We are a small machine builder and make glue-dispensing stations to order for phone and small-electronics makers.
We need a floor-standing workstation in which a four-axis SCARA robot lays glue on flat frames that an operator loads by hand.

1. Volume: 60 a year, each for a single customer. The holder for the customer's part must be exchangeable without altering the machine.
2. Parts: flat frames of 75.6 × 139.6 × 6 mm. The operator loads one while another is glued. Bringing a loaded part to the robot takes 1 s at most.
3. Robot: reach 550 mm, payload 3 kg, repeatability ±0.02 mm.
4. Loading: the part's middle lies within 300 mm of the machine's front edge, 700 to 950 mm above the floor.
5. Size: with screen and keyboard, 1.7 m wide, 1.3 m deep and 2.0 m high at most, with the robot at rest. Mass 200 kg. It must roll to its place and then stand firm.
6. Supply: 220 V, 50 Hz, 2 kW at most; air at 0.4 to 0.8 MPa. Indoors, IP20.
7. It must take: 6 oz glue cartridges (43 × 175 mm), changed without tools and without touching the glue hose; the four-axis controller that we stock (449 × 400 × 310 mm, 28.5 kg), which comes without an arm; and a 17 inch screen with a VESA 75 mount.
8. Safety: a stop button at the operator's place and one on the hand-held programming unit. At a stop nothing may drop and the glue must stop. A customer's light curtain must plug in.
9. Cost: parts and bought units under €20,000 a machine; special tooling under €25,000 in all.
10. We are machinists and fitters. Our mills take work up to 500 mm long; longer aluminium goes on a light router.

---

**Two parts in turn**

The robot should not wait for the operator. A turntable with two nests would do the exchange, but the robot stands idle at every half turn. I use two separate shuttles, 520 mm apart, each with 300 mm of travel. While one goes out to the operator, the arm already works on the other.

At the front, the part's middle is 252 mm behind the fascia's face, and the fixture's top is 823 mm above the floor. The phenolic fixture sits on two pins and four screws, so a customer's own nest replaces it.

**Where the shoulder stands**

The arm stands on the centre line, 790 mm behind the cabinet's face, with links of 300 and 250 mm. The far corner of a nest is then √(332² + 458²) = 566 mm from the shoulder, more than the shaft's 550 mm. The needle, however, sits √(38² + 45²) = 59 mm off the shaft, so with the head turned outward it reaches 609 mm. The purge cup, at 592 mm, is the furthest target.

**Shoulder and elbow without backlash**

At 609 mm, one arc minute of play moves the needle 0.18 mm, which rules out ordinary planetary gears. Both joints get 50:1 strain wave units with crossed roller bearings.

- Load: I estimate 7 kg on the shaft's line (shaft, head, cartridge and 3 kg payload), 10.5 kg for the outer arm and 4.5 kg for the inner.
- Shoulder: stretched, the inertia is about 7 × 0.55² + 10.5 × 0.43² + 4.5 × 0.2² = 4.2 kg m², or 4.5 with the geared-up rotor. The 127 N m peak gives 28 rad/s², so 415°/s takes about 0.26 s. The 400 W motor gives 1.27 × 50 = 64 N m before losses; I count on 50.
- Elbow: 7 × 0.25² + 10.5 × 0.15² = 0.67 kg m², or 0.82 with the rotor, against a 73 N m peak, so 659°/s takes about 0.13 s.
- The shoulder bearing carries about 90 N m of tilt at rest and more at speed, to be confirmed against the supplier's rating.

A steel pin ends the shoulder's swing. Its M12 stud bends at about 9.85³/6 × 940/12.5 = 12 kN, and is then renewed.

**One shaft that lifts and rolls**

A separate lift slide would carry the roll motor, 0.67 kg, up and down. Instead a 20 mm hollow shaft runs through a ball screw nut and a spline nut, and both motors stay on the arm.

- Lift: 0.32 N m × 1.5 × 2π/0.02 = 151 N before losses, 130 N rated, against 7 × 9.81 = 69 N.
- Roll: two belt stages, 60/18 × 72/20 = 12:1, give 3.4 N m rated and 8 N m peak. Head and payload have about 0.02 kg m², so 2,400°/s takes 42 × 0.02/8 = 0.1 s.
- The shaft stays up only if both nuts are held, so both motors have brakes. The lift brake holds 0.35 × 1.5 × 2π/0.02 = 165 N.

**Shuttles that stop before the fingers do**

A 200 W motor on a 10 mm lead gives 0.64 × 2π/0.01 = 402 N, 350 N rated. At 5 m/s² and 500 mm/s the travel takes 0.3/0.5 + 0.5/5 = 0.7 s. To limit the power, the PLC lets only one shuttle run at a time, a loaded one first. If the other is under way, it brakes in 0.5/5 = 0.1 s, so the exchange takes 0.8 s at most.

Limit sensors lie 6 mm past each working position. Stopping within 6 mm needs 0.5²/0.012 = 21 m/s², which the 1,000 N peak can give to 48 kg of carriage and reflected rotor. At the end of the 14 mm overtravel, 26 mm remain between the slider and the faces of the bearing blocks, and 22 mm at the plate that retains the fixed bearings; rubber buffers touch 1 mm later.

The bed is 881 mm long, too long for the mills. It is therefore an extrusion with only 0.5 mm left to cut on the rail seats, which the router does in one set-up together with the rails' shoulders.

**A column on a light cabinet**

A frame of 40 × 80 profile needs no large welding jig and no machining after welding. Two beams run under the arm's column, and the 12 mm aluminium deck carries the shuttles, which dowels locate.

The column is a welded 160 mm square tube with 5 mm walls. A crash on the stop pin, whose force passes 74 mm from the shoulder's axis, twists it with 12 kN × 0.074 m = 0.9 kN m, or 900/(2 × 0.155² × 0.005) = 3.7 MPa. Both its ends are faced after welding. The cabinet rolls on casters and then stands on four feet with rubber pads.

**Sixty a year within €25,000 of tooling**

Dies for pressure casting would use up the tooling money on the first piece or two. The base, inner arm and chassis are sand-cast in A356 with 1° of draft or more and about 2.5 mm of machining stock. The arm cover is printed in PA12. Besides the castings' patterns and core boxes, the special tools are two extrusion dies, for the shuttle's bed and cover, and simple drilling jigs. Panels, doors and most brackets are laser-cut, and bent where they need it; bearing housings and blocks are turned or milled from 6061.

Motors, reducers, ball screws, rails, belts, valve, camera and switchgear are bought.

**Glue, air and leads on a turning head**

The cartridge plugs by its neck into an O-ring on top of the shaft, and a fixed hose runs down the bore. With the cap off, the cartridge stands 10 mm proud and pulls out.

Ten leads and two air tubes reach the outer arm through one conduit. The head's four lines form a coil of 4.5 turns round the shaft; ±400° of roll winds it from 3.4 to 5.6 turns, so the lines bend and don't twist.

**What a stop does**

The two stop buttons lie in series. At a stop the drives brake under power, the glue valve loses its supply and shuts, and two dump valves vent head and cartridge. After 0.5 s the torque goes off and the arm's brakes close. The shuttles have no holding brake, as they travel level. A socket takes the light curtain; without one it carries a bridging plug.

**Order of assembly and service**

The lower frame comes first, then floor, switchgear and controller from above, the upper frame, panels and deck. Shuttles are built up on the deck. Each reducer is joined to its motor on the bench and fitted as a unit. Belts are tensioned by slots before the cover goes on. The controller's sockets are reached behind the rear panel, and zero pins reset the arm after a repair.

**Check against the brief**

The arm's guards and the shuttles' two-hand control are not yet in the model that follows; they, the buyer's answer on the mass, and the prices and calculations still open below hold up its release.

1. Exchangeable holder: met, two pins and four screws.
2. Part: met, 75.6 × 139.6 mm in a 76 × 140 mm nest. Loading during gluing: met. Exchange: met by calculation, 0.8 s at most.
3. Reach: met, 300 + 250 = 550 mm. Payload: met for motor force and torque; the bearing rating is to be confirmed. Repeatability: to be tested; at the needle, 59 mm off the shaft, it leaves the roll's belts at most ±0.02/59 rad = ±0.02°, and their play has to be worked out first.
4. Loading place: met, 252 mm deep and 823 mm high.
5. Size: met without the guards, about 1.50 × 1.16 × 1.75 m. Mass: missed; I estimate 221 kg. The deck alone is 1 × 1 × 0.012 × 2,700 = 32 kg, and an 8 mm one would save 11 kg and still miss. Question to the buyer: may it weigh 221 kg plus the guards? Rolling: met, on four casters. Standing firm: not shown; slip and tipping at the arm's fastest swing have to be worked out, and the feet bolted down if need be.
6. Power: not shown. With one shuttle running it comes to 1,300 + (240 + 200)/0.85 = 1,818 W, but the 1,300 W for the arm are an estimate without its peaks. These must be worked out, and its acceleration cut if the total passes 2 kW. Both at once would take it to 1,300 + (240 + 2 × 200)/0.85 = 2,050 W. The draw in use is to be tested. Voltage: met. Air range: to be tested at 0.4 MPa. IP20: to be tested.
7. Cartridge: met, 43 × 175 mm in a 43.4 mm bore, under a cap turned by hand. Screen: met, VESA 75 holes. Controller: its 449 × 400 × 310 mm fit; whether the 1.2 mm floor needs ribs under its 28.5 kg is to be calculated.
8. Stop buttons, shut glue valve and curtain socket: met in the layout; stopping times are to be tested. Held shaft: the closed lift brake holds 165 N against 69 N, but torque and brake current go off together, so the shaft can sag. The controller must close the brakes at standstill, before the 0.5 s end; any sag left is to be tested. Guarding of the arm and the shuttles: missed.
9. Not costed, so both limits stay open: parts, bought units and tools must be priced before release. Profile frame, sand castings and the printed cover serve the aim.
10. Met: every milled piece is under 500 mm, and the beds and the deck go on the router.

Weak spots: at full stretch the head's ring light reaches 550 + 197 = 747 mm from the shoulder and can overhang the loading place, so an open machine relies on the controller's zones. Fixed guards must therefore part the arm from people on all sides, with a door switch or the customer's curtain in place of the bridging plug. They stand within the arm's reach: whether they hold its blow, how the carriages pass them, and their size, weight and cost have to be worked out. The shuttles' side slots are open, and the carriage plate passes 4 mm above the front end plate, where a finger can be caught. A shuttle must therefore move only while the operator holds a two-hand control, which also guards the gaps at its bearings, 22 mm at the plate and 1 mm at the buffers, where a finger needs 25 mm. How far off the control must stand is to be checked against the shuttle's stopping time. The doors have no lock, so all terminals behind them are finger-safe.

design.py (build123d, millimetres) builds the pieces and their assembly, and ends with product, the parts list, where each made piece names the folder of its shop programs. Its other words: bodies: what moves as one, the first standing still; joins: how the copies of a body hold; joints: a tree, each at 0 in the pose drawn; stops: copies that meet at the end of a range; couples: gears, screws, belts and cables; cables: drawn only; order: each copy with the way it comes from, and how far; show: about six seconds of the product at work; yearly: how many are made in a year; spec: the ratings, loads, sizes and flows of such a product; drives: what moves each axis; tools: tool points with their payload; unit: two parts of one bought reducer or screw. Part 1 of 7:

FILE: design.py
"""SCARA dispensing workstation: a four-axis arm over two fixture shuttles, on a profile cabinet."""

import math
from functools import cache

from build123d import *


UP, DOWN, LEFT, RIGHT, FRONT, BACK = (0, 0, 1), (0, 0, -1), (-1, 0, 0), (1, 0, 0), (0, -1, 0), (0, 1, 0)
SIDES = (-1, 1)


def grid(xs, ys, zs):
    """Every point with one of these x, y and z."""
    return [(x, y, z) for x in xs for y in ys for z in zs]


def pair(half, middle=0):
    return (middle - half, middle + half)


def polar(radius, angle, centre=(0, 0)):
    return (centre[0] + radius * math.cos(math.radians(angle)), centre[1] + radius * math.sin(math.radians(angle)))


def ring(diameter, count, z, first=0, centre=(0, 0)):
    """Points on a bolt circle."""
    return [(*polar(diameter / 2, first + 360 * k / count, centre), z) for k in range(count)]


def moved(points, way, by):
    return [tuple(c + by * w for c, w in zip(p, way)) for p in points]


# ---- Screws: ISO 261 pitches, ISO 273 clearance holes, ISO 4762 counterbores
PITCH = {3: 0.5, 4: 0.7, 5: 0.8, 6: 1, 8: 1.25, 10: 1.5, 12: 1.75, 16: 2}
TAP_DRILL = {3: 2.5, 4: 3.3, 5: 4.2, 6: 5, 8: 6.8, 10: 8.5, 12: 10.2, 16: 14}
CLEAR = {3: 3.4, 4: 4.5, 5: 5.5, 6: 6.6, 8: 9, 10: 11}
COUNTERBORE = {3: 6.2, 4: 7.6, 5: 9.5, 6: 11, 8: 14.5}
CAP_HEAD = {3: 5.5, 4: 7, 5: 8.5, 6: 10, 8: 13, 10: 16}
BUTTON_HEAD = {3: 5.7, 4: 7.6, 5: 9.5, 6: 10.5, 8: 14}
SUNK_HEAD = 2.24  # x thread diameter, ISO 10642
NUT = {4: (7, 3.2), 6: (10, 5.2), 16: (24, 8)}  # across flats, height
CLINCH = {4: (5.4, 7.9, 2), 5: (6.4, 8.7, 2), 6: (8.7, 11, 4)}  # shank, body, height
STANDOFF_D, STANDOFF_H = 4.2, 8
LOCK_WASHER = (6.4, 11, 0.7)  # DIN 6798
WASHER = {6: (6.4, 12, 1.6), 10: (10.5, 20, 2)}  # ISO 7089
PIN_HOLE, PIN_DEPTH = {4: 3.98, 6: 5.98}, 9  # for a dowel's pressed end
PIN_SLIP = {4: 4.03, 6: 6.02}  # for its free end, and for the pins that master the arm
PIN_SLOT = (6.05, 3)  # of two dowels far apart, the second stands in a slot that points at the first: width, travel
BEARING_FIT = 0.008  # m5 and N7; each pressed ring also has a shoulder
BOND_STUD, STUD_FLANGE = 12, (7.5, 0.8)  # an M6 weld stud's length and flange, ISO 13918 PT
TAPPING_PILOT = 3.3  # for ST4.2
LEAD_IN = 0.5

# ---- Frame: 40 x 80 profile with 8 mm slots
WIDTH, DEPTH = 1000, 1000
CELL = 40
SLOT_W, SLOT_LIP, SLOT_ROOM, SLOT_DEPTH, WEB = 8.2, 2.5, 21, 13, 1.8
FRAME_Z, FRAME_H = 105, 590
FRAME_TOP = FRAME_Z + FRAME_H
EDGE = WIDTH / 2
OPENING_X, OPENING_Z0, OPENING_Z1 = EDGE - 2 * CELL, FRAME_Z + 2 * CELL, FRAME_TOP - 2 * CELL
RAIL_Z = (FRAME_Z + CELL, FRAME_TOP - CELL)
RAIL_Y = (CELL / 2, DEPTH - CELL / 2)
RAIL_X = EDGE - CELL / 2
BEAM_X = 92  # two beams under the riser
FASCIA_CABLE_D, FASCIA_CABLE_X = 16, 300
BRACKET_T, BRACKET_LEGS, BRACKET_H = 4, (80, 50), 76
BRACKET_POST_HOLE = [(CELL / 2, BRACKET_T, 0)]
BRACKET_LONG_HOLES = grid([1.5 * CELL], [BRACKET_T], pair(CELL / 2))
BRACKET_SHORT_HOLES = grid([BRACKET_T], [30], pair(CELL / 2))

# ---- Foot plates, measured from the cabinet's corner
FOOT_PLATE = (205, 120, 12)
FOOT_AT, FOOT_D, FOOT_H, FOOT_STEM = (54, 53), 80, 30, 118
FOOT_PAD = 3  # rubber, so that the arm's swings don't walk the cabinet
FOOT_POST_HOLES = [(20, 20), (60, 20)]
FOOT_RAIL_HOLES = [(110, 20), (20, 100)]
FOOT_FLOOR_HOLE = (110, 100)
CASTER_AT, CASTER_HOLES, CASTER_PLATE_T, CASTER_TRAIL, CASTER_WHEEL = (157, 62), 27, 3, 25, (62, 30)
CASTER_DROP = 56

# ---- Deck
DECK_T = 12
DECK_Z = FRAME_TOP + DECK_T
DECK_POST_HOLES = grid(pair(RAIL_X), RAIL_Y, [DECK_Z])
DECK_RAIL_HOLES = grid(pair(150), RAIL_Y, [DECK_Z]) + grid(pair(RAIL_X), pair(160, DEPTH / 2), [DECK_Z])
DECK_SPARE_HOLES = grid([s * x for s in SIDES for x in (365, 400, 435)], (700, 760, 860, 920), [DECK_Z])
DECK_SLOT_AT, DECK_SLOT = (-435, 55), (50, 18)

# ---- Panels and doors
PANEL_T, PANEL_FLANGE, PANEL_GAP, PANEL_SCREW_INSET = 1.2, 32, 1, 25
PANEL_W, PANEL_TOP = DEPTH - 2 * CELL - 2 * PANEL_GAP, OPENING_Z1 - WASHER[6][2]  # a shim under each upper screw takes up the frame's tolerance
REAR_LAP, REAR_SCREW_Z = 15, (210, 400, 590)  # the rear panel comes off from outside
FAN_Y, FAN_Z, FAN_HOLE, FAN_PITCH, FAN = {-1: 340, 1: 660}, 410, 116, 105, (120, 25)
RECESS_Y, RECESS_Z, RECESS_DEPTH, RECESS_LIP = (95, 320), (255, 530), 90, 16
ISOLATOR_AT, REGULATOR_AT, REGULATOR_PITCH = (255, 475), (250, 385), 40  # y, z
AIR_HOLE_AT, AIR_HOLE_D = (180, 385), 12
PRECISION_AT, PRECISION_THREAD = (135, 470), 28  # the regulator for the cartridge, set from outside
MODE_KEY_AT, GUARD_SOCKET_AT, GUARD_SOCKET_SIZE = (135, 400), (135, 320), (20, 14)  # the auto/teach key and the socket for a light curtain or gate, in the recess
GLAND_AT, GLAND_THREAD, GLAND_H = (140, 580), 25, 20  # EN 62444, split, for the console's plugged leads
PENDANT_SOCKET_AT, PENDANT_THREAD = (915, 470), 20
BOND_DOOR, BOND_SIDE, BOND_REAR, BOND_BEAM_Y = (385, 500), (416, 260), (390, 520), 380  # protective earth points
INLET_AT, INLET_HOLE, INLET_PLATE, INLET_PITCH = (895, 275), (40, 56), (56, 92), 76
FLOOR_T, FLOOR_FLANGE, FLOOR_GAP, FLOOR_NOTCH = 1.2, 25, 2, (90, 62)
DOOR_GAP, DOOR_Z, DOOR_FLANGE = 2, (188, 606), 14
DOOR_W = OPENING_X - 2 * DOOR_GAP
HINGE_X, HINGE_T, HINGE_Z, HINGE_LEAF, HINGE_H = 423, 5, (257, 530), 24, 52
HINGE_HOLE_X, HINGE_HOLE_Z = 17, 15
HANDLE_X, HANDLE_Z, HANDLE, HANDLE_HOLE, HANDLE_POCKET = 52, 391, (58, 92, 3), (40, 74), (26, 62, 16)
CATCH_X = 45

# ---- Fascia
FASCIA_T, FASCIA_Z, FASCIA_OUT, FASCIA_TOP, FASCIA_KNEE, FASCIA_LIP = 1.5, 610, 150, 107, 659, 28
FASCIA_LINE = [(-0.5, DECK_Z), (-FASCIA_TOP, DECK_Z), (-FASCIA_OUT, FASCIA_KNEE), (-FASCIA_OUT, FASCIA_Z), (FASCIA_LIP - FASCIA_OUT, FASCIA_Z)]
FASCIA_SLOPE = math.atan2(DECK_Z - FASCIA_KNEE, FASCIA_OUT - FASCIA_TOP)
FASCIA_WAY = (0, -math.sin(FASCIA_SLOPE), math.cos(FASCIA_SLOPE))
BUTTON_X = {"Red button": (-180, 350), "Green button": (180, 250), "Blue button": (300,), "Stop button": (400,)}
BUTTON_AT = {name: grid(xs, [-(FASCIA_TOP + FASCIA_OUT) / 2], [(DECK_Z + FASCIA_KNEE) / 2]) for name, xs in BUTTON_X.items()}
BUTTON_D = 22  # IEC 60947-5-1
KEYWAY = (3.2, 13)  # width, and reach from the middle of the hole: IEC 60947-5-1
FASCIA_SCREWS = grid((-420, -140, 140, 420), [16 - FASCIA_OUT], [FASCIA_Z])
FASCIA_TRAY_SCREWS = grid((-405, -130, 130, 405), [-FASCIA_T], pair(CELL / 2, RAIL_Z[1]))
FASCIA_RIB_X, FASCIA_RIB_T, FASCIA_RIB_STEP, FASCIA_TRAY_LIP = (-430, -110, 110, 430), 2, (-88, 645), 20  # the leads of the buttons pass over the step

# ---- Riser
ARM_Y = 790
RISER, RISER_WALL, RISER_R, RISER_T, RISER_FLANGE, RISER_TOP = 160, 5, 8, 11, 214, 865
RISER_STOCK = 1  # both plates are faced after welding
RISER_BOLTS = grid(pair(BEAM_X), pair(BEAM_X), [RISER_T])
RISER_PINS = grid(pair(BEAM_X), [0], [RISER_T])
ARM_CABLE_AT, ARM_CABLE_HOLE = (0, 928), 50  # it passes the 38 mm power plug

# ---- Arm: links and pose
LINK_1, LINK_2 = 300, 250
J1_POSE, J2_POSE, J4_POSE = -88, 78, 6
J1_RANGE, J2_RANGE, J4_RANGE, J3_RANGE = 140, 150, 400, (-175, 5)
DRAFT, CAST_STOCK, CAST_FILLET = 1, 2.5, 3

# ---- Servo motors: frame, flange, pilot, bolt circle, shaft and its length, rotor
MOTOR_60 = dict(frame=60, flange=6, pilot=50, circle=70, shaft=14, out=30, rotor=32)
MOTOR_40 = dict(frame=40, flange=5, pilot=30, circle=46, shaft=8, out=25, rotor=20)
MOTOR_LENGTH = {"400 W": 125, "200 W": 100, "100 W brake": 110}
MOTOR_COLLAR, KEY_W, KEY_TOP = 4, 5, 9

# ---- Strain wave units, z from the output face toward the motor
REDUCER = {25: dict(output=63, boss=86, flange=107, circle=96, pilot=67, cup=62, bolt=8, bolts=42),
           20: dict(output=54, boss=72, flange=93, circle=82, pilot=56, cup=50, bolt=6, bolts=34)}
RATIO = 50
REDUCER_NOSE, REDUCER_SEAT, REDUCER_BACK, REDUCER_PILOT, REDUCER_SINK = 6, 22, 36, 3, 2
ADAPTER_T, ADAPTER_SPIGOT, ADAPTER_BORE = 16, 5, 40
MOTOR_FACE = REDUCER_BACK + ADAPTER_T
GENERATOR_WEB = 19
CORD, GROOVE_DEPTH, GROOVE_W, OUTPUT_SEAL = 1.5, 1.15, 2.1, 22  # O-rings are squeezed 23%; the output's lies inside its bolt circle
REDUCER_FIRST = 22.5
ADAPTER_GRIP, REDUCER_TAP = 6, 12  # two screws hold adapter and unit together before they go into the arm

# ---- Base, z from the riser's top, +x its front
BASE_FOOT, BASE_FOOT_T, BASE_R, BASE_H, BASE_WALL = 160, 16, 66, 192, 10
BOX_X, BOX_HALF, BOX_H, BOX_FACE = (-143, -50), 70, 157, -139
RIB_X, RIB_HALF, RIB_FACE = 74, 15, 70
BASE_BOLTS = grid((-32, 62), pair(70), [BASE_FOOT_T])
BASE_PINS, BASE_PIN_HOLE = grid(pair(67), [0], [0]), PIN_SLIP[6]
BASE_WELL, BOX_CEILING = 114, 143
BASE_WINDOW, BASE_WINDOW_R = (88, 30, 146), 10  # width, from, to
REAR_PLATE_T, REAR_PLATE = 2, (120, 20, 153)
REAR_SCREWS = grid([BOX_FACE], pair(53), (34, 140))
BASE_ELBOW_Z, SOCKET_THREAD, SIGNAL_THREAD = 124, 28, 16
BASE_SOCKETS = {"power": (-20, 52), "resolvers": (11, 41), "user": (33, 41), "camera": (11, 64), "valve air": (-12, 88), "cartridge air": (12, 88)}  # y, z
BATTERY, MEASURING_UNIT, BATTERY_Y, BATTERY_Z, BATTERY_PITCH = (32, 16, 68), (64, 16, 68), -34, 106, 48  # two AA cells on one side, the unit that they feed on the other
BOND_BASE, BOND_CASTING = (BOX_FACE, 33, 62), (BOX_FACE + BASE_WALL + 1, -50, 60)  # the rear plate's earth stud, and the casting's earth screw behind that plate
BOND_BOSS, BOND_BAY = (22, 18), (16, 7)  # the screw's boss: length, width; its bay beside the window: width, corner radius
LUG, LUG_Z, LUG_STEP = (22, 30, 28), 140, 124
LUG_SCREWS, LUG_PINS = ([(RIB_FACE, y * s, LUG_Z + z * s) for s in SIDES] for y, z in ((8, -8), (6, 8)))  # on crossed diagonals: two dowels, 1.5 d inside the rib's flanks, clock the lug
J1_ZERO_X, J2_ZERO_X = 85, 72  # at the zero of either joint a 6 mm pin passes from below into the link above
STOP_BLOCK, STOP_X, STOP_TOP, STOP_GRIP = (-134, -80, 64), -92, 188, 23
STOP_GROOVES, STOP_GROOVE_D = grid([-107], pair(STOP_BLOCK[2] / 2 + 5), [STOP_TOP]), 14  # one down each flank
STOP_SEAT, STOP_STEP = BOX_H - 2, STOP_BLOCK[1] + 4
STOP_SCREWS = grid((-120, -94), pair(22), [STOP_SEAT])  # they bear the 12 kN at which the pin bends
STOP_PIN, J2_STOP_X = (16, 18, 12, 16), 114  # diameter, height, thread and its length; the inner arm's flanks meet them 2 to 4 degrees past the ranges

# ---- Inner arm, z from its underside
ARM_1_Z, ARM_1_H, ARM_1_PAD, HUB_R, WAIST, WAIST_R, ARM_1_WALL, ARM_1_EDGE = 195, 49, 2, 70, 46, 60, 10, 5
NOSE_X, NOSE_D, NOSE_H, NOSE_BLEND = LINK_1 + 68, 23, 42, 16
SHOULDER_FLOOR, SHOULDER_WELL, CAP_D, CAP_T, CAP_CIRCLE = 16, 60, 84, 3, 74
ELBOW_FLOOR, ELBOW_SPOT = 35, 62
ARM_1_POCKETS = ((72, 146), (156, 230))
BELLY_T = 1.5
BELLY_SCREWS = grid((151, 234), pair(38), [0]) + grid([76], pair(39), [0]) + [(NOSE_X - 4, 0, 0)]
J1_OUTPUT_Z = ARM_1_Z + REDUCER_SINK
J1_SEAT_Z = J1_OUTPUT_Z - MOTOR_FACE + ADAPTER_SPIGOT

# ---- Outer arm, z from the underside of its chassis
ARM_2_Z = ARM_1_H + ARM_1_PAD + 4
J2_OUTPUT_Z = ARM_1_H + ARM_1_PAD - REDUCER_SINK - ARM_2_Z
COVER_ROWS = [(0, -80, 314, 75, 65, 42, 62), (80, -77, 308, 73.5, 63.5, 41, 60), (160, -73, 294, 71, 60, 40, 57), (245, -68, 270, 68, 55, 38, 52)]  # z, rear, front, half widths, radii
COVER_H, COVER_WALL, COVER_EDGE = 241, 3, 6
ROOF = [(126, COVER_H), (162, 230), (220, 196), (254, 180), (320, 166)]
SCOOP_D, SCOOP_L, SCOOP_Z, SHAFT_HOLE = 60, 40, 170, 42
CHASSIS_T, CHASSIS_FLOOR, CHASSIS_INSET = 24, 7, 5.5
CHASSIS_POCKETS = [(64, 100, -50, -10), (54, 80, 14, 52), (106, 138, 12, 52), (162, 212, 6, 38), (186, 212, -38, -4)]
COVER_SCREWS = grid([-57], pair(52), [5]) + grid([195], pair(54), [5])
BOND_CHASSIS = (20, 57, CHASSIS_T)
TOP_PLATE, TOP_PLATE_T, TOP_WINDOW = (-52, 126, 42), 3, (-30, 110, 27)
TOP_SCREWS = grid((-40, 36, 117), pair(34), [COVER_H])
RELEASE_X, RELEASE_D, AIR_PORTS, AIR_PORT_D, DSUB_X, DSUB_PITCH = 54, 16, grid([79], pair(15), [COVER_H + 3]), 10, 99, 33.3
DSUB_CUT, DSUB_SHELL, DSUB_LEAN = (11.4, 28.8), (10.7, 27.5), 10  # DIN 41652 size 2: cut-out and rear shell
CAMERA_SOCKET_AT, CAMERA_THREAD = (38, 18, COVER_H + TOP_PLATE_T), 12
ELBOW_THREAD, ELBOW_D, ELBOW_BORE, CONDUIT_D, CONDUIT_SEAT = 32, 32, 25, 28, 30
LEAD_RINGS = (8.75, 3)  # the leads in the conduit fill 36% of the elbows' bore: ring, angle and diameter
LEADS = {"user": (0, 0, 4), "cartridge air": (0, 37, 4), "camera": (0, 78, 5), "J3": (0, 122, 5), "J3 resolver": (0, 162, 4), "J2": (0, 202, 5), "J4": (0, 246, 5),
         "J4 resolver": (0, 286, 4), "valve air": (0, 323, 4), "J2 resolver": (1, 180, 4), "earth": (1, 56, 3.4), "brake": (1, 304, 4)}
GRIP_SLIT = 0.2
BASE_ELBOW, TOP_ELBOW = (4, 40, 34, 106), (24, 76, 36, 80)  # neck, rise, bend, reach
ELBOW_SOCKET, ELBOW_NECK_D, ELBOW_COLLAR, ELBOW_CAP = (40, 42), 48, (41, 11), 9  # socket, and the collar over a tall neck: diameter, length; the cap at the socket's mouth
HARNESS_T, HARNESS_X, HARNESS_HALF = 2, (-73, -52, 124), 41
HARNESS_SCREWS = grid([-65], pair(20), [CHASSIS_T])
BRAKE_BOARD, BRAKE_BOARD_Z, BOARD_T, BOARD_INSET = (64, 50), 190, 1.6, 4.5
BRAKE_PLUGS, PLUG_H = {"supply": (-8.5, 16), "button": (11, 16), "brake": (11, -16)}, 7

# ---- Ball screw spline, 20 mm shaft of 20 mm lead
SHAFT_D, SHAFT_BORE, SHAFT_Z, SHAFT_L, SHAFT_LEAD = 20, 14, -77, 434, 20
SHAFT_FLAT = (1, 32)  # depth and length: it clocks the head, and is the zero of the roll
NUT_D, NUT_RING_D, NUT_FLANGE_D, NUT_FLANGE_T, NUT_CIRCLE, NUT_PULLEY_CIRCLE = 43.5, 56, 72, 6, 64, 33
SPLINE_NUT_Z, SCREW_NUT_Z = (0, 46), (88, 150)
BRIDGE_Z, BRIDGE_T, BRIDGE_R, BRIDGE_X, BRIDGE_Y = 112, 12, 39, (-28, 8), (41, 53)
BRIDGE_SCREWS = grid((-22, 2), pair(47), [CHASSIS_T])
BRIDGE_PINS, BRIDGE_PIN_HOLE = grid([-10], pair(47), [CHASSIS_T]), PIN_SLIP[4]
COLLAR_D, COLLAR_H, COLLAR_Z, COLLAR_SCREW, SLIT = 38, 15, -24, 14.2, 2
LOWER_BUFFER_H, UPPER_BUFFER_H = 3, 15

# ---- Belts, HTD 3M
BELT_PITCH, PITCH_LINE, GROOVE_D, GROOVE_SINK, TIP_R, BELT_BACK = 3, 0.38, 1.9, 0.3, 0.3, 1.2
BELTS = {"J3": (36, 54, 399, 9), "J4 first": (18, 60, 264, 9), "J4 second": (20, 72, 351, 15)}  # teeth, teeth, length, width
UPPER_BELT_Z, LOWER_BELT_Z = 80, 55
J4_PULLEY_Z, J3_PULLEY_Z, PULLEY_RECESS = (43, 64), (72, 91), 3


def centres(belt):
    """The centre distance that a belt's length gives."""
    small, large, length, _ = BELTS[belt]
    b = length - BELT_PITCH * (small + large) / 2
    return (b + math.sqrt(b * b - 2 * (BELT_PITCH * (large - small) / math.pi) ** 2)) / 4


J3_BELT_ANGLE, J4_BELT_ANGLE = -14, 17
J3_MOTOR_AT = polar(-centres("J3"), J3_BELT_ANGLE, (LINK_2, 0))
IDLER_AT = polar(-centres("J4 second"), J4_BELT_ANGLE, (LINK_2, 0))
J4_MOTOR_AT = polar(-centres("J4 first"), 0, IDLER_AT)
SPACER_H, MOTOR_PLATE_T, MOTOR_PLATE_TRAVEL = 70, 4, 2
MOTOR_PLATE_Z = CHASSIS_T + SPACER_H
MOTOR_PLATE_SLOTS, MOTOR_PLATE_HALF = [(-28, 0), (15, -26.5), (18, 26.5)], 33  # all three spacers stand outside the belt's loop, and their screws clear of the motor's plug
IDLER_BODY, IDLER_FLANGE, IDLER_CIRCLE, IDLER_Z, IDLER_BEARING_Z, IDLER_WELL = 30, 56, 44, (11, 43), (15, 36), 36
IDLER_SHAFT_TOP, IDLER_FLAT, IDLER_FLAT_Z, IDLER_TRAVEL, CENTRE_DEPTH = 93, 3.5, 63, 3, 2.5
IDLER_SLIP, IDLER_FLOAT = 0.01, 0.3  # g6 above the bearings, and H7 round the upper one, which floats this far off its shoulder
IDLER_SLEEVE, IDLER_KEY_HOLE = (8.1, 11), 6.5  # the spacer between the inner rings; the large pulley's holes over the housing's screws
BEARING = {"608": (8, 22, 7, 12.5), "6000": (10, 26, 8, 15.1), "6001": (12, 28, 8, 17.1)}  # bore, outside, width, inner ring

# ---- Head and cartridge, about the shaft, z as on the outer arm
TOOL_CLAMP, TOOL_CLAMP_Z = (16, -20, 28), (-80, -29)
CLAMP_SCREWS = grid([TOOL_CLAMP[0]], [19], (-41, -65))
CLOCK_SCREW = [(0, TOOL_CLAMP[1], -53)]
HEAD_PLATE_T, HEAD_PLATE_Z, HEAD_WING = 10, -160, (54, -100)
HEAD_EAR, HEAD_SLOT = (30, -78), (23, -93, 20)  # the ear above the valve: x, z of its corner; its slot, for the optional height sensor: x, z, length
HEAD_FRONT = TOOL_CLAMP[1] - HEAD_PLATE_T
HEAD_SCREWS = grid(pair(7), [HEAD_FRONT], (-41, -65))  # close to the line that the clamp flexes about, so that they don't work against its own two screws
CAMERA_Y, CAMERA_Z, CAMERA, LENS_D, LENS_Z = -122, -104, (29, 32), 36, (-161, -124)
CAMERA_CAP, SEAM = 3.5, (1, 0.4)  # the camera's end caps; a seam's width and depth
CAMERA_ARM_W, CAMERA_ARM_H, CAMERA_ARM_Y, CAMERA_ARM_TOP = 24, 28, (-101, -93), -72
CAMERA_ARM_SCREWS = grid(pair(6), [HEAD_FRONT], [-146])
CAMERA_ARM_PINS, HEAD_PIN_OUT = grid([0], [HEAD_FRONT], pair(8.5, -146)), 6
CAMERA_SCREWS = grid([0], [CAMERA_ARM_Y[0]], (-80, -96))
LIGHT_D, LIGHT_BORE, LIGHT_H = 150, 100, 30
LIGHT_SCREWS = grid(pair(6), [-60], [HEAD_PLATE_Z])
VALVE_AT, VALVE, VALVE_Z, VALVE_NOZZLE_Z, NEEDLE_Z = (38, -45), 30, (-157, -107), -192, -227
VALVE_SCREWS = grid([VALVE_AT[0]], [HEAD_FRONT], (-116, -148))
VALVE_PINS = grid([VALVE_AT[0]], [HEAD_FRONT], (-124, -140))
PILOT, PILOT_AT = (14, 12, 38), (21, TOOL_CLAMP[1], -123)  # the solenoid that works the valve, behind the head plate
PILOT_SCREWS = grid([PILOT_AT[0]], [PILOT_AT[1]], pair(15, PILOT_AT[2]))
HOLDER_Z, HOLDER_THREAD, HOLDER_SPIGOT = (341, 376), 30, 18
HOLDER_SLOT, HOLDER_ROOM, HOLDER_SET_Z, SET_SEAT = (14, 373.5), 16, 349, (5.2, 1)  # the air tube's slot, open below: width, top; the set screws, and their seats in the shaft
GLUE_SOCKET, GLUE_Y = (19.5, 382), -3.5  # it takes the cartridge's neck: bore, floor; the outlet to the hose
RETAINER_D, RETAINER_BORE, RETAINER_TOP, RETAINER_FLOOR, COUPLER_TOP, PLUG_TOP = (56, 53), 43.4, 565, 397, 588, 618
CARTRIDGE, CARTRIDGE_NECK = (43, 40.4, 175), (19, 14)  # the 6 oz size, which the retainer's length takes: outside, bore, length; neck
CAP_THREAD, CAP_THREAD_Z, CAP_PLUG = 50, (536, 548), 9  # with the cap off, the cartridge stands 10 proud for the fingers
LINE_Y, LINE_CLIP_Z = 29, (450, 520)  # the cartridge's air tube goes up behind the retainer

# ---- The head's four lines: down the cover's rear flank, then in a coil round the shaft
LINE_PITCH, LINE_TOP = 4.6, COVER_H + 29  # they lie two by two, and leave the top plate by angled plugs
FLANK_Y, FLANK_RUN, NOSE_Y = 72, ((140, 262), (276, 74)), 60  # x and z at both ends of their slant; they turn in under the nose at NOSE_Y
SADDLE, SADDLE_AT, TIE = (16, 10, 67), (0.36, 0.75), (5, 2)  # two saddles along that slant: length, width, y of the face; the way for a cable tie
COIL_R, COIL_TURNS, COIL_PITCH = 52, 4.5, 15
P_CLAMP = (12, 1.5, 12, 13)  # bore, wall, width, and from the screw to the loop
ARM_CLAMP_SCREW, HEAD_CLAMP_SCREW = (COIL_R - P_CLAMP[3], 22, 0), (-8, TOOL_CLAMP[2], -74)

# ---- Shuttles, x from the middle of one, z from the deck
SHUTTLE_X, SHUTTLE_HALF, SHUTTLE_Y, END_T, STROKE = 260, 65, (32, 913), 12, 300
BED_FLOOR, BED_LEDGE, BED_LEDGE_X, BED_WALL, BED_H = 4, 10, 30.5, 5, 44
BED_SEAT_X, BED_STOCK = 57, 0.5
BED_SHOULDER, BED_SHOULDER_Y, SLIDER_LIP = 2.5, (170, 630), 3  # the rails lie against milled shoulders, and one pair of blocks against the slider's lip
TONGUE = [(BED_LEDGE_X - 0.1, z) for z in (BED_FLOOR + 1, BED_LEDGE)]  # sets both bearing blocks in the milled trough
END_SHAPE = (45, 53, 66, 72)  # shoulder height, crown half width, its height, top
END_BED_SCREWS, END_COVER_SCREWS = [(57, 5), (61.5, 39.5)], [(42, 62.5)]
BED_SCREWS = grid(pair(45), (70, 870), [BED_LEDGE])
BED_PINS = grid([-45], (95, 845), [BED_LEDGE])
BED_CABLE_Y, BED_CABLE_D = (615, 897), 24
GUIDE_X, GUIDE_Y, GUIDE_L, GUIDE, GUIDE_PITCH = 38, 160, 480, (15, 12.5), 60  # size 15 rail
GUIDE_HOLES = [(0, 30 + k * GUIDE_PITCH, GUIDE[1]) for k in range(8)]
BLOCK, BLOCK_PITCH, BLOCK_Y = (34, 57, 24), 26, 42
SLIDER_Y, SLIDER_L, SLIDER_Z, SLIDER_TOP, SLIDER_ROOF, SLIDER_CHANNEL = 550, 142, 34, 76, (32, 63), (20, 56)
SLIDER_WING, SLIDER_SHELF, SLIDER_SEAT = (55, 46), 54, 43
SCREW_Z, SCREW_D, SCREW_LEAD, BALL_NUT, BALL_NUT_CIRCLE = 35, 16, 10, (28, 47, 48, 40, 10), 38
NUT_BLOCK_Y, NUT_BLOCK_HALF, NUT_BLOCK_Z = (-48, -8), 19, 13
NUT_BLOCK_SCREWS, NUT_BLOCK_GRIP = grid(pair(14), (-42, -28), [SLIDER_CHANNEL[1]]), 3  # their play lets the nut find the screw's line
LIMIT_PAST, OVERTRAVEL = 6, 14  # past either end of the stroke; at a limit sensor or an emergency stop the drive brakes from 500 mm/s in 6
FINGER_GAP = 26  # left between the slider and either bearing block at the end of the overtravel, ISO 13854
SUPPORT_FACE, DRIVE_FACE = pair(SLIDER_L / 2 + STROKE / 2 + OVERTRAVEL + FINGER_GAP, SLIDER_Y - STROKE / 2)
SUPPORT_Y, DRIVE_Y, EAR_X, EAR_Z, EAR_SCREW_X, EAR_SEAT = (SUPPORT_FACE - 16, SUPPORT_FACE), (DRIVE_FACE, DRIVE_FACE + 80), 56, 52, 44, 22
DRIVE_SCREW_Y, FLOAT_Y, COUPLING_Y, RETAINER_PLATE = (DRIVE_FACE + 26, DRIVE_FACE + 68), SUPPORT_FACE - 9, (DRIVE_FACE + 32, DRIVE_FACE + 68), (44, 4, 16)
SHUTTLE_BUFFER, SHUTTLE_BUFFER_AT = (15, FINGER_GAP - 1), (30, 43)
FIXED_Y = DRIVE_Y[0] - 0.3  # the bearing pair stands proud of its seat, so that the retainer clamps it
SENSOR, SENSOR_EYE = (12, 28, 8), 8  # its face lies this far ahead of its middle, 1 under the nut block and 3 under the nut's flange
SENSORS = [(x, SLIDER_Y + y + SENSOR_EYE, BED_FLOOR) for x, y in (
    (-12, NUT_BLOCK_Y[0] - STROKE - LIMIT_PAST), (12, NUT_BLOCK_Y[0] + 10), (-6, NUT_BLOCK_Y[1] + BALL_NUT[4] + LIMIT_PAST))]  # front limit, home, rear limit
CARRIAGE_HALF, CARRIAGE_Y, CARRIAGE_T = 100, (310, 790), 12
CARRIAGE_TOP = SLIDER_TOP + CARRIAGE_T
WING_SCREWS = grid(pair(60), pair(45), [SLIDER_TOP])
CARRIAGE_SPARE_HOLES = grid((-85, -30, 30, 85), (540, 610, 680, 750), [CARRIAGE_TOP])
FIXTURE, FIXTURE_AT, NEST, FIXTURE_SEAT = (108, 180, 28), (34, 402), (76, 140, 8), 14
NEST_R, NEST_LEAD_IN = 7, (2, 30)  # depth, and angle from upright
FIXTURE_SCREWS, FIXTURE_PINS = grid(pair(28), pair(80), [0]), grid([0], pair(80), [0])

# ---- Service block between the shuttles, z from the deck
SERVICE_HALF, SERVICE_Y, SERVICE_H, SERVICE_T = 90, (118, 370), 80, 1.5
SERVICE_TOP = SERVICE_H + SERVICE_T
SERVICE_POSTS = [(0, 130, 0), (-72, 354, 0), (72, 354, 0)]
PURGE, PURGE_Y, CUP_AT, CUP_D, WIPE_AT = (150, 60, 28), 200, 48, 38, 5  # set back until the needle reaches the cup: 592 from the shoulder, of 609
PURGE_SCREWS = grid((-60, -25), [0], [0])
PURGE_END_R, DOT_SEAT = 12, (-40, 26, 2)  # the end round the cup; the seat for a slip that takes trial dots: x, diameter, depth
CUP_NOTCH = (62, 18, 14)  # room for two fingertips: length, width, depth
CALIBRATOR, CALIBRATOR_AT = (80, 100, 28), (32, 290)
CALIBRATOR_SCREWS = grid(pair(30), [38], [0])
SERVICE_CABLE_AT, SLEEVE_HOLE, SLEEVE_L = (32, 260), 16, 6

# ---- Console
POLE_AT, POLE_D, POLE_WALL, POLE_Z = (545, 140), 32, 2, (686, 1088)
POLE_CABLE_Z, POLE_WAY = (826, 1010), 24
POLE_SHELF, POLE_SHELF_Z, POLE_BACK, POLE_BOLT_Y = (82, 76, 12), 680, (8, 116, 72), 48  # the bracket's shelf and back plate, in x, y and z
POLE_FOOT, POLE_FOOT_HUB, POLE_FOOT_CIRCLE = (72, 6), (44, 28), 58
POLE_COLLAR_R, POLE_COLLAR_H, POLE_EAR, POLE_EAR_ANGLE, POLE_LUG = 23, 28, 44, 113, (42, 9, 34)
POLE_COLLAR_BORE = POLE_D + 0.3  # it slides over the pole's powder coat
LINK, LINK_W, LINK_H, LINK_SEAT = 160, 32, 22, 13
MONITOR_LINK_Z, MONITOR_LINK_ANGLES = 1000, (22, -52)
TRAY_LINK_Z, TRAY_LINK_ANGLES = 740, (-19, -52)
MONITOR, MONITOR_Y, MONITOR_Z, SCREEN, MONITOR_BACK, VESA = (368, 302, 22), 45, 1072, (342, 276), 90, 75  # VESA MIS-D 75
VESA_T = 3
TRAY_X, TRAY_Y, TRAY_T, TRAY_RIM = (566, 998), (-56, 118), 3, 14
TRAY_SEAT, TRAY_SEAT_H, TRAY_CIRCLE = (90, 8), 24, 72
KEYBOARD_LEAD_X, TRAY_TRIM = 610, (60, 6, 0.1)  # the lead crosses the rear rim over an edge trim: length, legs, and the grip of each leg
KEYBOARD, KEYBOARD_AT, MOUSE, MOUSE_AT = (305, 140, 16), (728, 28), (56, 100, 30), (945, 30)
MOUSE_SEAM_Z = 6
PENDANT, PENDANT_Y, PENDANT_Z, PENDANT_T = (54, 250, 196), 820, 526, 2
PENDANT_FRONT, PENDANT_LIP = 95, 20
PENDANT_WALL = (100, 70)  # the outer wall stands higher at the front, so that the pendant wedges at 7 degrees and can't tip out: length, height
SPIRAL_R, SPIRAL_PITCH, SPIRAL_TURNS, SPIRAL_Y = 24, 8, 30.5, 984  # the pendant's lead is a spiral cord, which hangs behind the holder and stretches to the operator's place

# ---- Switchgear, x and z on the mounting plate
MOUNT_Y, MOUNT_HALF, MOUNT_T, MOUNT_FLANGE = 440, 360, 1.5, 34
MOUNT_WINDOW, TRIM_T = (0, 455, 132, 44), 1.5
DIN_Z, DIN_HALF, DIN_H, DIN_SCREW_X = 540, 330, 7.5, (-315, -20, 315)  # IEC 60715 TH35
DIN_UNITS = {"Breaker": ((-305,), 36, 85, 68), "Branch breaker": ((-265, -225), 36, 85, 68), "Contactor": ((-180, -132), 45, 77, 86), "Safety relay": ((-82,), 45, 100, 112),
             "Power supply": ((-22,), 63, 125, 113), "PLC": ((95,), 150, 90, 82), "Terminal strip": ((230,), 100, 50, 42), "Guard relay": ((305,), 45, 100, 112)}
PLATE_UNITS = {"Servo drive": ((-290, -230), 45, 160, 140), "Mains filter": ((-150,), 52, 100, 42), "Vision computer": ((0,), 150, 190, 62),
               "Solenoid valve": ((300, 255), 32, 90, 40), "Relief valve": ((214,), 24, 50, 30)}
PLATE_UNIT_Z, EARTH_STUD = 250, (335, 400)
DRIVER_BOARD, DRIVER_BOARD_AT = (100, 70), (142, 250)
DRIVER_PLUGS = {"supply": (-30, 22), "commands": (10, 22), "light": (-8, -22), "valve": (26, -22)}
CONTROLLER, CONTROLLER_AT, CONTROLLER_EAR = (449, 400, 310), (-170, 715), (340, 30, 3)  # its sockets face the free right half, behind the rear panel
CONTROLLER_PORTS, PORT_L, PLUG_L = grid(range(-180, 181, 60), [-CONTROLLER[1] / 2], [250]), 20, 60


# ======== Features and sketches that many pieces share

CUT = Mode.SUBTRACT


def outline(corners):
    """A closed sketch through (u, v) or (u, v, corner radius)."""
    with BuildSketch() as s:
        Polygon(*[c[:2] for c in corners], align=None)
        for c in corners:
            if len(c) > 2 and c[2]:
                fillet(s.vertices().sort_by_distance((c[0], c[1], 0))[0], c[2])
    return s.sketch


def rectangle(u0, u1, v0, v1, r=0):
    return outline([(u0, v0, r), (u1, v0, r), (u1, v1, r), (u0, v1, r)])


def symmetric(half):
    """The corners of a shape from those on its +u side."""
    return half + [(-c[0], *c[1:]) for c in reversed(half) if c[0]]


def strip(line, t, r):
    """The section of bent sheet: t thick on the left of the line, inside radius r."""
    points = [Vector(p) for p in line]
    normals = [Vector(a.Y - b.Y, b.X - a.X).normalized() for a, b in zip(points, points[1:])]
    mitres = [normals[0], *((a + b) / (1 + a.dot(b)) for a, b in zip(normals, normals[1:])), normals[-1]]
    radii = [(0, 0), *((r + t, r) if a.cross(b).Z > 0 else (r, r + t) for a, b in zip(normals, normals[1:])), (0, 0)]
    right = [(p.X, p.Y, both[0]) for p, both in zip(points, radii)]
    left = [(p.X + m.X * t, p.Y + m.Y * t, both[1]) for p, m, both in zip(points, mitres, radii)]
    return outline(right + left[::-1])


def tangent_hull(r0, r1, distance):
    """Two circles on the u axis and the room between their tangents."""
    lean = math.degrees(math.acos((r0 - r1) / distance))
    with BuildSketch() as s:
        Circle(r0)
        with Locations((distance, 0)):
            Circle(r1)
        Polygon(polar(r0, -lean), polar(r1, -lean, (distance, 0)), polar(r1, lean, (distance, 0)), polar(r0, lean), align=None)
    return s.sketch


def slot(length, width, at=(0, 0), angle=0):
    with BuildSketch() as s:
        with Locations(at):
            SlotOverall(length, width, rotation=angle)
    return s.sketch


def pin_slot(at, angle=0):
    return slot(sum(PIN_SLOT), PIN_SLOT[0], at[:2], angle)


def seam(d, at=(0, 0)):
    """The ring that a seam takes out of a round part."""
    with BuildSketch() as s:
        with Locations(at):
            Circle(d / 2 + 1)
            Circle(d / 2 - SEAM[1], mode=CUT)
    return s.sketch


def hexagon(flats):
    with BuildSketch() as s:
        RegularPolygon(flats / 2, 6, major_radius=False)
    return s.sketch


def prism(sketch, axis, start, end, mode=Mode.ADD, taper=0):
    """Extrudes along X (a sketch in y, z), Y (x, z) or Z (x, y)."""
    plane = {"X": Plane.YZ.offset(start), "Y": Plane.XZ.offset(-start), "Z": Plane.XY.offset(start)}[axis]
    way = Vector({"X": RIGHT, "Y": BACK, "Z": UP}[axis]) * math.copysign(1, end - start)
    faces = [f if f.normal_at().dot(way) > 0 else -f for f in (plane * sketch).faces()]
    extrude(faces, abs(end - start), dir=way, taper=taper, mode=mode)


def block(x0, x1, y0, y1, z0, z1, r=0, mode=Mode.ADD):
    prism(rectangle(x0, x1, y0, y1, r), "Z", z0, z1, mode)


def turned(profile, axis=Axis.Z, mode=Mode.ADD):
    """Revolves (radius, height) corners about Z or Y."""
    revolve((Plane.XZ if axis == Axis.Z else Plane.XY) * outline(profile), axis, mode=mode)


def on(points, way, frame=Location()):
    """Places whose z points along way."""
    return [frame * Plane(p, z_dir=way).location for p in points]


def rod(points, way, d, length):
    with Locations(*on(points, way)):
        Cylinder(d / 2, length, align=(Align.CENTER, Align.CENTER, Align.MIN))


def hole(points, way, d, depth, chamfer=0):
    """Holes into a face that looks along way."""
    with Locations(*on(points, way)):
        Cylinder(d / 2, depth, align=(Align.CENTER, Align.CENTER, Align.MAX), mode=CUT)
        if chamfer:
            Cone(d / 2, d / 2 + chamfer, chamfer, align=(Align.CENTER, Align.CENTER, Align.MAX), mode=CUT)


def tapped(points, way, m, depth):
    """Blind threads, drilled three pitches deeper."""
    hole(points, way, TAP_DRILL[m], depth + 3 * PITCH[m])
    hole(points, way, m, depth)


def dowelled(points, way, d, depth):
    """Blind reamed holes, drilled 1 deeper."""
    hole(points, way, round(d - 0.2, 1), depth + 1)
    hole(points, way, d, depth)


def countersunk(points, way, m, depth):
    hole(points, way, CLEAR[m], depth, (SUNK_HEAD * m - CLEAR[m]) / 2)


def counterbored(points, way, m, seat, depth):
    hole(points, way, CLEAR[m], depth)
    hole(points, way, COUNTERBORE[m], seat)


def threads(points, way, d, depth, pitch=None, male=False):
    return [{"male": male, "d": d, "pitch": pitch or PITCH[d], "from": list(p), "to": list(q)} for p, q in zip(points, moved(points, way, -depth))]


def pan(x0, x1, y0, y1, t, heights):
    """Sheet on z = 0 with flanges up at -x, +x, -y and +y, and open corners."""
    prism(strip([(x0, heights[0]), (x0, 0), (x1, 0), (x1, heights[1])], t, t), "Y", y0 + 2.5 * t, y1 - 2.5 * t)
    prism(strip([(y0, heights[2]), (y0, 0), (y1, 0), (y1, heights[3])], t, t), "X", x0 + 2.5 * t, x1 - 2.5 * t)


O = [(0, 0, 0)]


def axial(z):
    return [(0, 0, z)]


# ======== Standard parts

@cache
def make_cap_screw(m, length):
    with BuildPart() as p:
        turned([(0, -length), (m / 2, -length), (m / 2, 0), (CAP_HEAD[m] / 2, 0), (CAP_HEAD[m] / 2, m), (0, m)])
        prism(hexagon(0.8 * m), "Z", 0.45 * m, m, CUT)
    return p.part


@cache
def make_button_screw(m, length):
    r = BUTTON_HEAD[m] / 2
    with BuildPart() as p:
        turned([(0, -length), (m / 2, -length), (m / 2, 0), (r, 0), (0.9 * r, 0.22 * m), (0.45 * r, 0.55 * m), (0, 0.55 * m)])
        prism(hexagon(0.6 * m), "Z", 0.2 * m, m, CUT)
    return p.part


@cache
def make_sunk_screw(m, length):
    r = SUNK_HEAD * m / 2
    with BuildPart() as p:
        turned([(0, -length), (m / 2, -length), (m / 2, m / 2 - r), (r, 0), (0, 0)])
        prism(hexagon(0.6 * m), "Z", -0.4 * m, 0, CUT)
    return p.part


@cache
def make_set_screw(m, length):
    with BuildPart() as p:
        rod(O, DOWN, m, length)
        prism(hexagon(m / 2), "Z", -m / 2, 0, CUT)
    return p.part


@cache
def make_tapping_screw():
    with BuildPart() as p:
        turned([(0, -9.5), (2.1, -9.5), (2.1, 0), (4, 0), (4, 1.8), (2.4, 3.1), (0, 3.1)])
    return p.part


@cache
def make_nut(m, flats, height):
    with BuildPart() as p:
        prism(hexagon(flats), "Z", 0, height)
        hole(O, DOWN, m, height)
    return p.part


@cache
def make_sleeve(bore, outside, height):
    """Washers, inserts, standoffs, bearing rings and rubber rings."""
    with BuildPart() as p:
        rod(O, UP, outside, height)
        hole(O, DOWN, bore, height)
    return p.part


@cache
def make_insert():
    with BuildPart() as p:
        rod(O, DOWN, 5, 8)
        hole(O, UP, 4, 8)
    return p.part


@cache
def make_clinch_nut(m):
    shank, body, high = CLINCH[m]
    with BuildPart() as p:
        turned([(m / 2, -0.9), (shank / 2, -0.9), (shank / 2, 0), (body / 2, 0), (body / 2, high), (m / 2, high)])
    return p.part


@cache
def make_dowel(d, length):
    with BuildPart() as p:
        rod(O, UP, d, length)
        chamfer(p.edges().filter_by(GeomType.CIRCLE), d / 10)
    return p.part


@cache
def make_o_ring(bore):
    with BuildPart() as p:
        Torus((bore + CORD) / 2, CORD / 2)
    return p.part


def make_inner_ring(name):
    bore, _, width, race = BEARING[name]
    return make_sleeve(bore, race, width)


def make_outer_ring(name):
    _, outside, width, race = BEARING[name]
    return make_sleeve(race + 0.1, outside, width)


@cache
def make_t_nut(m):
    """For the 8 mm slot, where its sprung ball keeps it in place; z = 0 is the profile's face."""
    with BuildPart() as p:
        prism(outline(symmetric([(9.5, -SLOT_LIP), (9.5, -7.5), (7, -10)])), "X", -8, 11)
        rod([(8, 0, -10)], DOWN, 4, SLOT_DEPTH - 10)
        hole(O, UP, m, SLOT_DEPTH)
    return p.part


@cache
def make_spacer(height):
    """Hexagon spacer, M5 male and female."""
    with BuildPart() as p:
        prism(hexagon(10), "Z", 0, height)
        rod(O, DOWN, 5, 9)
        hole(axial(height), UP, 5, 12)
    return p.part


@cache
def make_buffer(d, height, m=4, stud=7):
    """A buffer or a covered stop pin, with its threaded stud."""
    with BuildPart() as p:
        turned([(0, -stud), (m / 2, -stud), (m / 2, 0), (d / 2, 0), (d / 2, height, 2), (0, height)])
    return p.part


@cache
def make_weld_stud():
    with BuildPart() as p:
        rod(O, UP, *STUD_FLANGE)
        rod(O, UP, 6, BOND_STUD)
    return p.part


# ======== Frame

def profile_section():
    """Outline and holes of the 40 x 80 profile."""
    half, room, core, slant = CELL / 2, SLOT_ROOM / 2, CELL / 2 - SLOT_DEPTH, WEB / math.sqrt(2)
    flank = [(SLOT_W / 2, half), (SLOT_W / 2, half - SLOT_LIP), (room, half - SLOT_LIP), (room, room + slant), (core - slant, core)]
    notch = flank + [(-u, v) for u, v in reversed(flank)]
    end = [(half + v, -u) for u, v in notch]
    side = [(x + u, v) for x in (half, -half) for u, v in notch]
    upper = end + [(CELL, half)] + side + [(-CELL, half)]
    outer = upper + [(-u, -v) for u, v in upper]
    waist = half - room - WEB
    quarter = [(half - core, core - slant), (waist, half - waist - slant), (waist, half - WEB)]
    void = symmetric([(u, -v) for u, v in reversed(quarter)] + quarter)
    near, far = room + WEB, half - WEB
    corners = [[(sx * (half + u), sy * v) for u, v in ((near, near), (far, near), (far, far), (near, far))] for sx in SIDES for sy in SIDES]
    return outer, [void, *corners]


PROFILE_CORES = grid(pair(CELL / 2), [0], [0])


def profile(length):
    outer, voids = profile_section()
    with BuildSketch() as s:
        add(outline(outer))
        for void in voids:
            add(outline(void), mode=CUT)
        with Locations(*PROFILE_CORES):
            Circle(TAP_DRILL[8] / 2, mode=CUT)
    prism(s.sketch, "Z", 0, length)


@cache
def make_post():
    with BuildPart() as p:
        profile(FRAME_H)
        hole(PROFILE_CORES, DOWN, 8, 22)
        hole(moved(PROFILE_CORES, UP, FRAME_H), UP, 8, 22)
    return p.part


@cache
def make_cross_rail():
    with BuildPart() as p:
        profile(2 * OPENING_X)
    return p.part


@cache
def make_fascia_rail():
    with BuildPart() as p:
        profile(2 * OPENING_X)
        hole([(0, CELL / 2, OPENING_X + FASCIA_CABLE_X)], BACK, FASCIA_CABLE_D, CELL)
    return p.part


@cache
def make_side_rail():
    with BuildPart() as p:
        profile(DEPTH - 2 * CELL)
    return p.part


@cache
def make_corner_bracket():
    long, short = BRACKET_LEGS
    with BuildPart() as p:
        prism(strip([(0, short), (0, 0), (long, 0)], BRACKET_T, BRACKET_T), "Z", *pair(BRACKET_H / 2))
        hole(BRACKET_POST_HOLE + BRACKET_LONG_HOLES, BACK, CLEAR[8], BRACKET_T)
        hole(BRACKET_SHORT_HOLES, RIGHT, CLEAR[8], BRACKET_T)
    return p.part


CASTER_SCREWS = [(CASTER_AT[0] + u, CASTER_AT[1] + v) for u in pair(CASTER_HOLES) for v in pair(CASTER_HOLES)]


@cache
def make_foot_plate():
    length, width, t = FOOT_PLATE
    top = lambda spots: [(u, v, t / 2) for u, v in spots]
    with BuildPart() as p:
        block(0, length, 0, width, -t / 2, t / 2, 2)
        hole(top(FOOT_POST_HOLES + FOOT_RAIL_HOLES), UP, CLEAR[8], t)
        hole(top([FOOT_AT]), UP, 16, t)
        hole(top(CASTER_SCREWS + [FOOT_FLOOR_HOLE]), UP, 6, t)
    return p.part


@cache
def make_levelling_foot():
    r = FOOT_D / 2
    with BuildPart() as p:
        turned([(0, FOOT_PAD), (r, FOOT_PAD, 1), (r, 14, 4), (16, FOOT_H - 4), (12, FOOT_H), (8, FOOT_H), (8, FOOT_STEM), (0, FOOT_STEM)])
    return p.part


@cache
def make_foot_pad():
    with BuildPart() as p:
        rod(O, UP, FOOT_D - 4, FOOT_PAD)
    return p.part

@cache
def make_caster_fork():
    gap = CASTER_WHEEL[1] / 2 + 1
    with BuildPart() as p:
        block(*pair(CASTER_HOLES + 8), *pair(CASTER_HOLES + 8), -CASTER_PLATE_T, 0, 7)
        rod(axial(-CASTER_PLATE_T), DOWN, 54, 12)
        prism(outline([(-24, -15), (24, -15), (CASTER_TRAIL + 14, -CASTER_DROP - 10, 8), (CASTER_TRAIL - 14, -CASTER_DROP - 10, 8)]), "X", *pair(gap + 3))
        block(*pair(gap), -60, 60, -90, -19, mode=CUT)
        rod([(-gap - 5, CASTER_TRAIL, -CASTER_DROP)], RIGHT, 10, 2 * gap + 10)
        hole(grid(pair(CASTER_HOLES), pair(CASTER_HOLES), [0]), UP, CLEAR[6], CASTER_PLATE_T)
    return p.part


@cache
def make_caster_wheel():
    r, w = CASTER_WHEEL[0] / 2, CASTER_WHEEL[1] / 2
    with BuildPart() as p:
        turned([(5.05, -w), (r, -w, 7), (r, w, 7), (5.05, w)])
    return p.part


def on_shuttles(points):
    return [(s * SHUTTLE_X + x, y, DECK_Z) for s in SIDES for x, y, _ in points]


@cache
def make_deck():
    with BuildPart() as p:
        block(-EDGE, EDGE, 0, DEPTH, FRAME_TOP, DECK_Z)
        countersunk(DECK_POST_HOLES + DECK_RAIL_HOLES, UP, 8, DECK_T)
        hole([(x, ARM_Y + y, DECK_Z) for x, y, _ in RISER_BOLTS], UP, CLEAR[8], DECK_T)
        hole(on_shuttles(BED_SCREWS) + DECK_SPARE_HOLES, UP, 6, DECK_T)
        hole(on_shuttles(BED_PINS) + [(x, ARM_Y + y, DECK_Z) for x, y, _ in RISER_PINS], UP, PIN_HOLE[6], DECK_T)
        hole(moved(SERVICE_POSTS, UP, DECK_Z), UP, 5, DECK_T)
        hole(on_shuttles(grid([0], BED_CABLE_Y, [0])), UP, BED_CABLE_D, DECK_T)
        hole([(*ARM_CABLE_AT, DECK_Z)], UP, ARM_CABLE_HOLE, DECK_T)
        hole([(*SERVICE_CABLE_AT, DECK_Z)], UP, SLEEVE_HOLE, DECK_T)
        prism(slot(*DECK_SLOT, DECK_SLOT_AT), "Z", FRAME_TOP, DECK_Z, CUT)
    return p.part


# ======== Panels and doors. A panel's face lies on y = 0, any flanges point to +y, x runs from its middle.

def panel_screws(z):
    return grid(pair(PANEL_W / 2 - PANEL_SCREW_INSET), [CELL / 2], [z])


def side_panel():
    prism(strip([(PANEL_FLANGE, PANEL_TOP), (0, PANEL_TOP), (0, OPENING_Z0), (PANEL_FLANGE, OPENING_Z0)], PANEL_T, PANEL_T), "X", *pair(PANEL_W / 2))
    hole(panel_screws(PANEL_TOP), UP, CLEAR[6], PANEL_TOP - OPENING_Z0)


def along_side(side, y):
    return side * (y - DEPTH / 2)


def fan_screws(side):
    return grid(pair(FAN_PITCH / 2, along_side(side, FAN_Y[side])), [0], pair(FAN_PITCH / 2, FAN_Z))


def fan_opening(side):
    hole([(along_side(side, FAN_Y[side]), 0, FAN_Z)], FRONT, FAN_HOLE, PANEL_T)
    hole(fan_screws(side), FRONT, CLEAR[4], PANEL_T)


RECESS_X = tuple(along_side(1, y) for y in RECESS_Y)
INLET = (along_side(1, INLET_AT[0]), 0, INLET_AT[1])
INLET_SCREWS = grid([INLET[0]], [0], pair(INLET_PITCH / 2, INLET[2]))
ISOLATOR, REGULATOR, PRECISION, AIR_HOLE = ((along_side(1, y), RECESS_DEPTH, z) for y, z in (ISOLATOR_AT, REGULATOR_AT, PRECISION_AT, AIR_HOLE_AT))
MODE_KEY, GUARD_SOCKET = ((along_side(1, y), RECESS_DEPTH, z) for y, z in (MODE_KEY_AT, GUARD_SOCKET_AT))
GLAND, PENDANT_SOCKET = ((along_side(1, y), 0, z) for y, z in (GLAND_AT, PENDANT_SOCKET_AT))
REAR_PANEL_SCREWS = grid(pair(OPENING_X + CELL / 2), [-PANEL_T], REAR_SCREW_Z)
REGULATOR_SCREWS = grid(pair(REGULATOR_PITCH / 2, REGULATOR[0]), [RECESS_DEPTH], [REGULATOR[2] + 26])


@cache
def make_left_panel():
    with BuildPart() as p:
        side_panel()
        fan_opening(-1)
    return p.part


@cache
def make_right_panel():
    with BuildPart() as p:
        side_panel()
        fan_opening(1)
        prism(rectangle(*RECESS_X, *RECESS_Z, 4), "Y", 0, PANEL_T, CUT)
        prism(rectangle(*pair(INLET_HOLE[0] / 2, INLET[0]), *pair(INLET_HOLE[1] / 2, INLET[2]), 2), "Y", 0, PANEL_T, CUT)
        hole(INLET_SCREWS, FRONT, TAPPING_PILOT, PANEL_T)
        hole([GLAND], FRONT, GLAND_THREAD + 0.4, PANEL_T)
        hole([PENDANT_SOCKET], FRONT, PENDANT_THREAD + 0.4, PANEL_T)
    return p.part


@cache
def make_rear_panel():
    with BuildPart() as p:
        prism(rectangle(*pair(OPENING_X + CELL / 2 + REAR_LAP), OPENING_Z0 - REAR_LAP, OPENING_Z1 + REAR_LAP, 6), "Y", -PANEL_T, 0)
        hole(REAR_PANEL_SCREWS, FRONT, CLEAR[6], PANEL_T)
    return p.part


@cache
def make_recess():
    """A pocket behind the right panel, spot-welded by its two lips."""
    t, (x0, x1), (z0, z1) = PANEL_T, pair((RECESS_X[1] - RECESS_X[0]) / 2 + 2, sum(RECESS_X) / 2), (RECESS_Z[0] - 2, RECESS_Z[1] + 2)
    with BuildPart() as p:
        prism(strip([(t, z1 + RECESS_LIP), (t, z1), (RECESS_DEPTH, z1), (RECESS_DEPTH, z0), (t, z0), (t, z0 - RECESS_LIP)], t, t), "X", x0 + 1.5 * t, x1 - 1.5 * t)
        prism(strip([(x0, t + 0.5), (x0, RECESS_DEPTH), (x1, RECESS_DEPTH), (x1, t + 0.5)], t, t), "Z", z0 + 1.5 * t, z1 - 1.5 * t)
        hole([ISOLATOR, MODE_KEY], FRONT, BUTTON_D + 0.3, t)
        for x, y, z in (ISOLATOR, MODE_KEY):
            prism(rectangle(*pair(KEYWAY[0] / 2, x), z, z + KEYWAY[1]), "Y", y, y + t, CUT)
        hole([GUARD_SOCKET], FRONT, SIGNAL_THREAD + 0.4, t)
        hole([PRECISION], FRONT, PRECISION_THREAD + 0.4, t)
        hole([AIR_HOLE], FRONT, AIR_HOLE_D, t)
        hole(REGULATOR_SCREWS, FRONT, TAPPING_PILOT, t)
    return p.part


def corner_spot(sx, sy, spot, z):
    """A point of a foot plate at one of the cabinet's corners."""
    return (sx * (EDGE - spot[0]), DEPTH / 2 + sy * (DEPTH / 2 - spot[1]), z)


CORNERS = [(sx, sy) for sy in SIDES for sx in SIDES]
FLOOR_TOP = FRAME_Z + FLOOR_T
FLOOR_SCREWS = [corner_spot(*c, FOOT_FLOOR_HOLE, FLOOR_TOP) for c in CORNERS]
CONTROLLER_SCREWS = grid(pair(150), pair(CONTROLLER[1] / 2 + 18), [CONTROLLER_EAR[2]])
MOUNT_FOOT_SCREWS = grid(pair(300), [MOUNT_Y + CELL / 2], [FLOOR_TOP + MOUNT_T])
MOUNT_HEAD_SCREWS = grid(pair(BEAM_X), [MOUNT_Y + CELL / 2], [OPENING_Z1 - MOUNT_T])
FLOOR_NUTS = [(x, y, FRAME_Z) for x, y, _ in MOUNT_FOOT_SCREWS] + [(CONTROLLER_AT[0] - v, CONTROLLER_AT[1] + u, FRAME_Z) for u, v, _ in CONTROLLER_SCREWS]


@cache
def make_floor():
    half, top = EDGE - CELL - FLOOR_GAP, FRAME_Z + FLOOR_FLANGE
    y0, y1 = pair(half, DEPTH / 2)
    with BuildPart() as p:
        prism(strip([(-half, top), (-half, FRAME_Z), (half, FRAME_Z), (half, top)], FLOOR_T, FLOOR_T), "Y", y0 + FLOOR_NOTCH[1], y1 - FLOOR_NOTCH[1])
        prism(strip([(y0, top), (y0, FRAME_Z), (y1, FRAME_Z), (y1, top)], FLOOR_T, FLOOR_T), "X", *pair(half - FLOOR_NOTCH[0]))
        block(*pair(half - 30), y0 + 30, y1 - 30, FRAME_Z, FLOOR_TOP)
        hole(FLOOR_SCREWS, UP, CLEAR[6], FLOOR_T)
        hole(FLOOR_NUTS, DOWN, CLINCH[6][0], FLOOR_T)
    return p.part


DOOR_MIDDLE = sum(DOOR_Z) / 2


def door_holes(side):
    return grid([side * (HINGE_X - HINGE_HOLE_X)], [z + dz - DOOR_MIDDLE for z in HINGE_Z for dz in pair(HINGE_HOLE_Z)], [0])
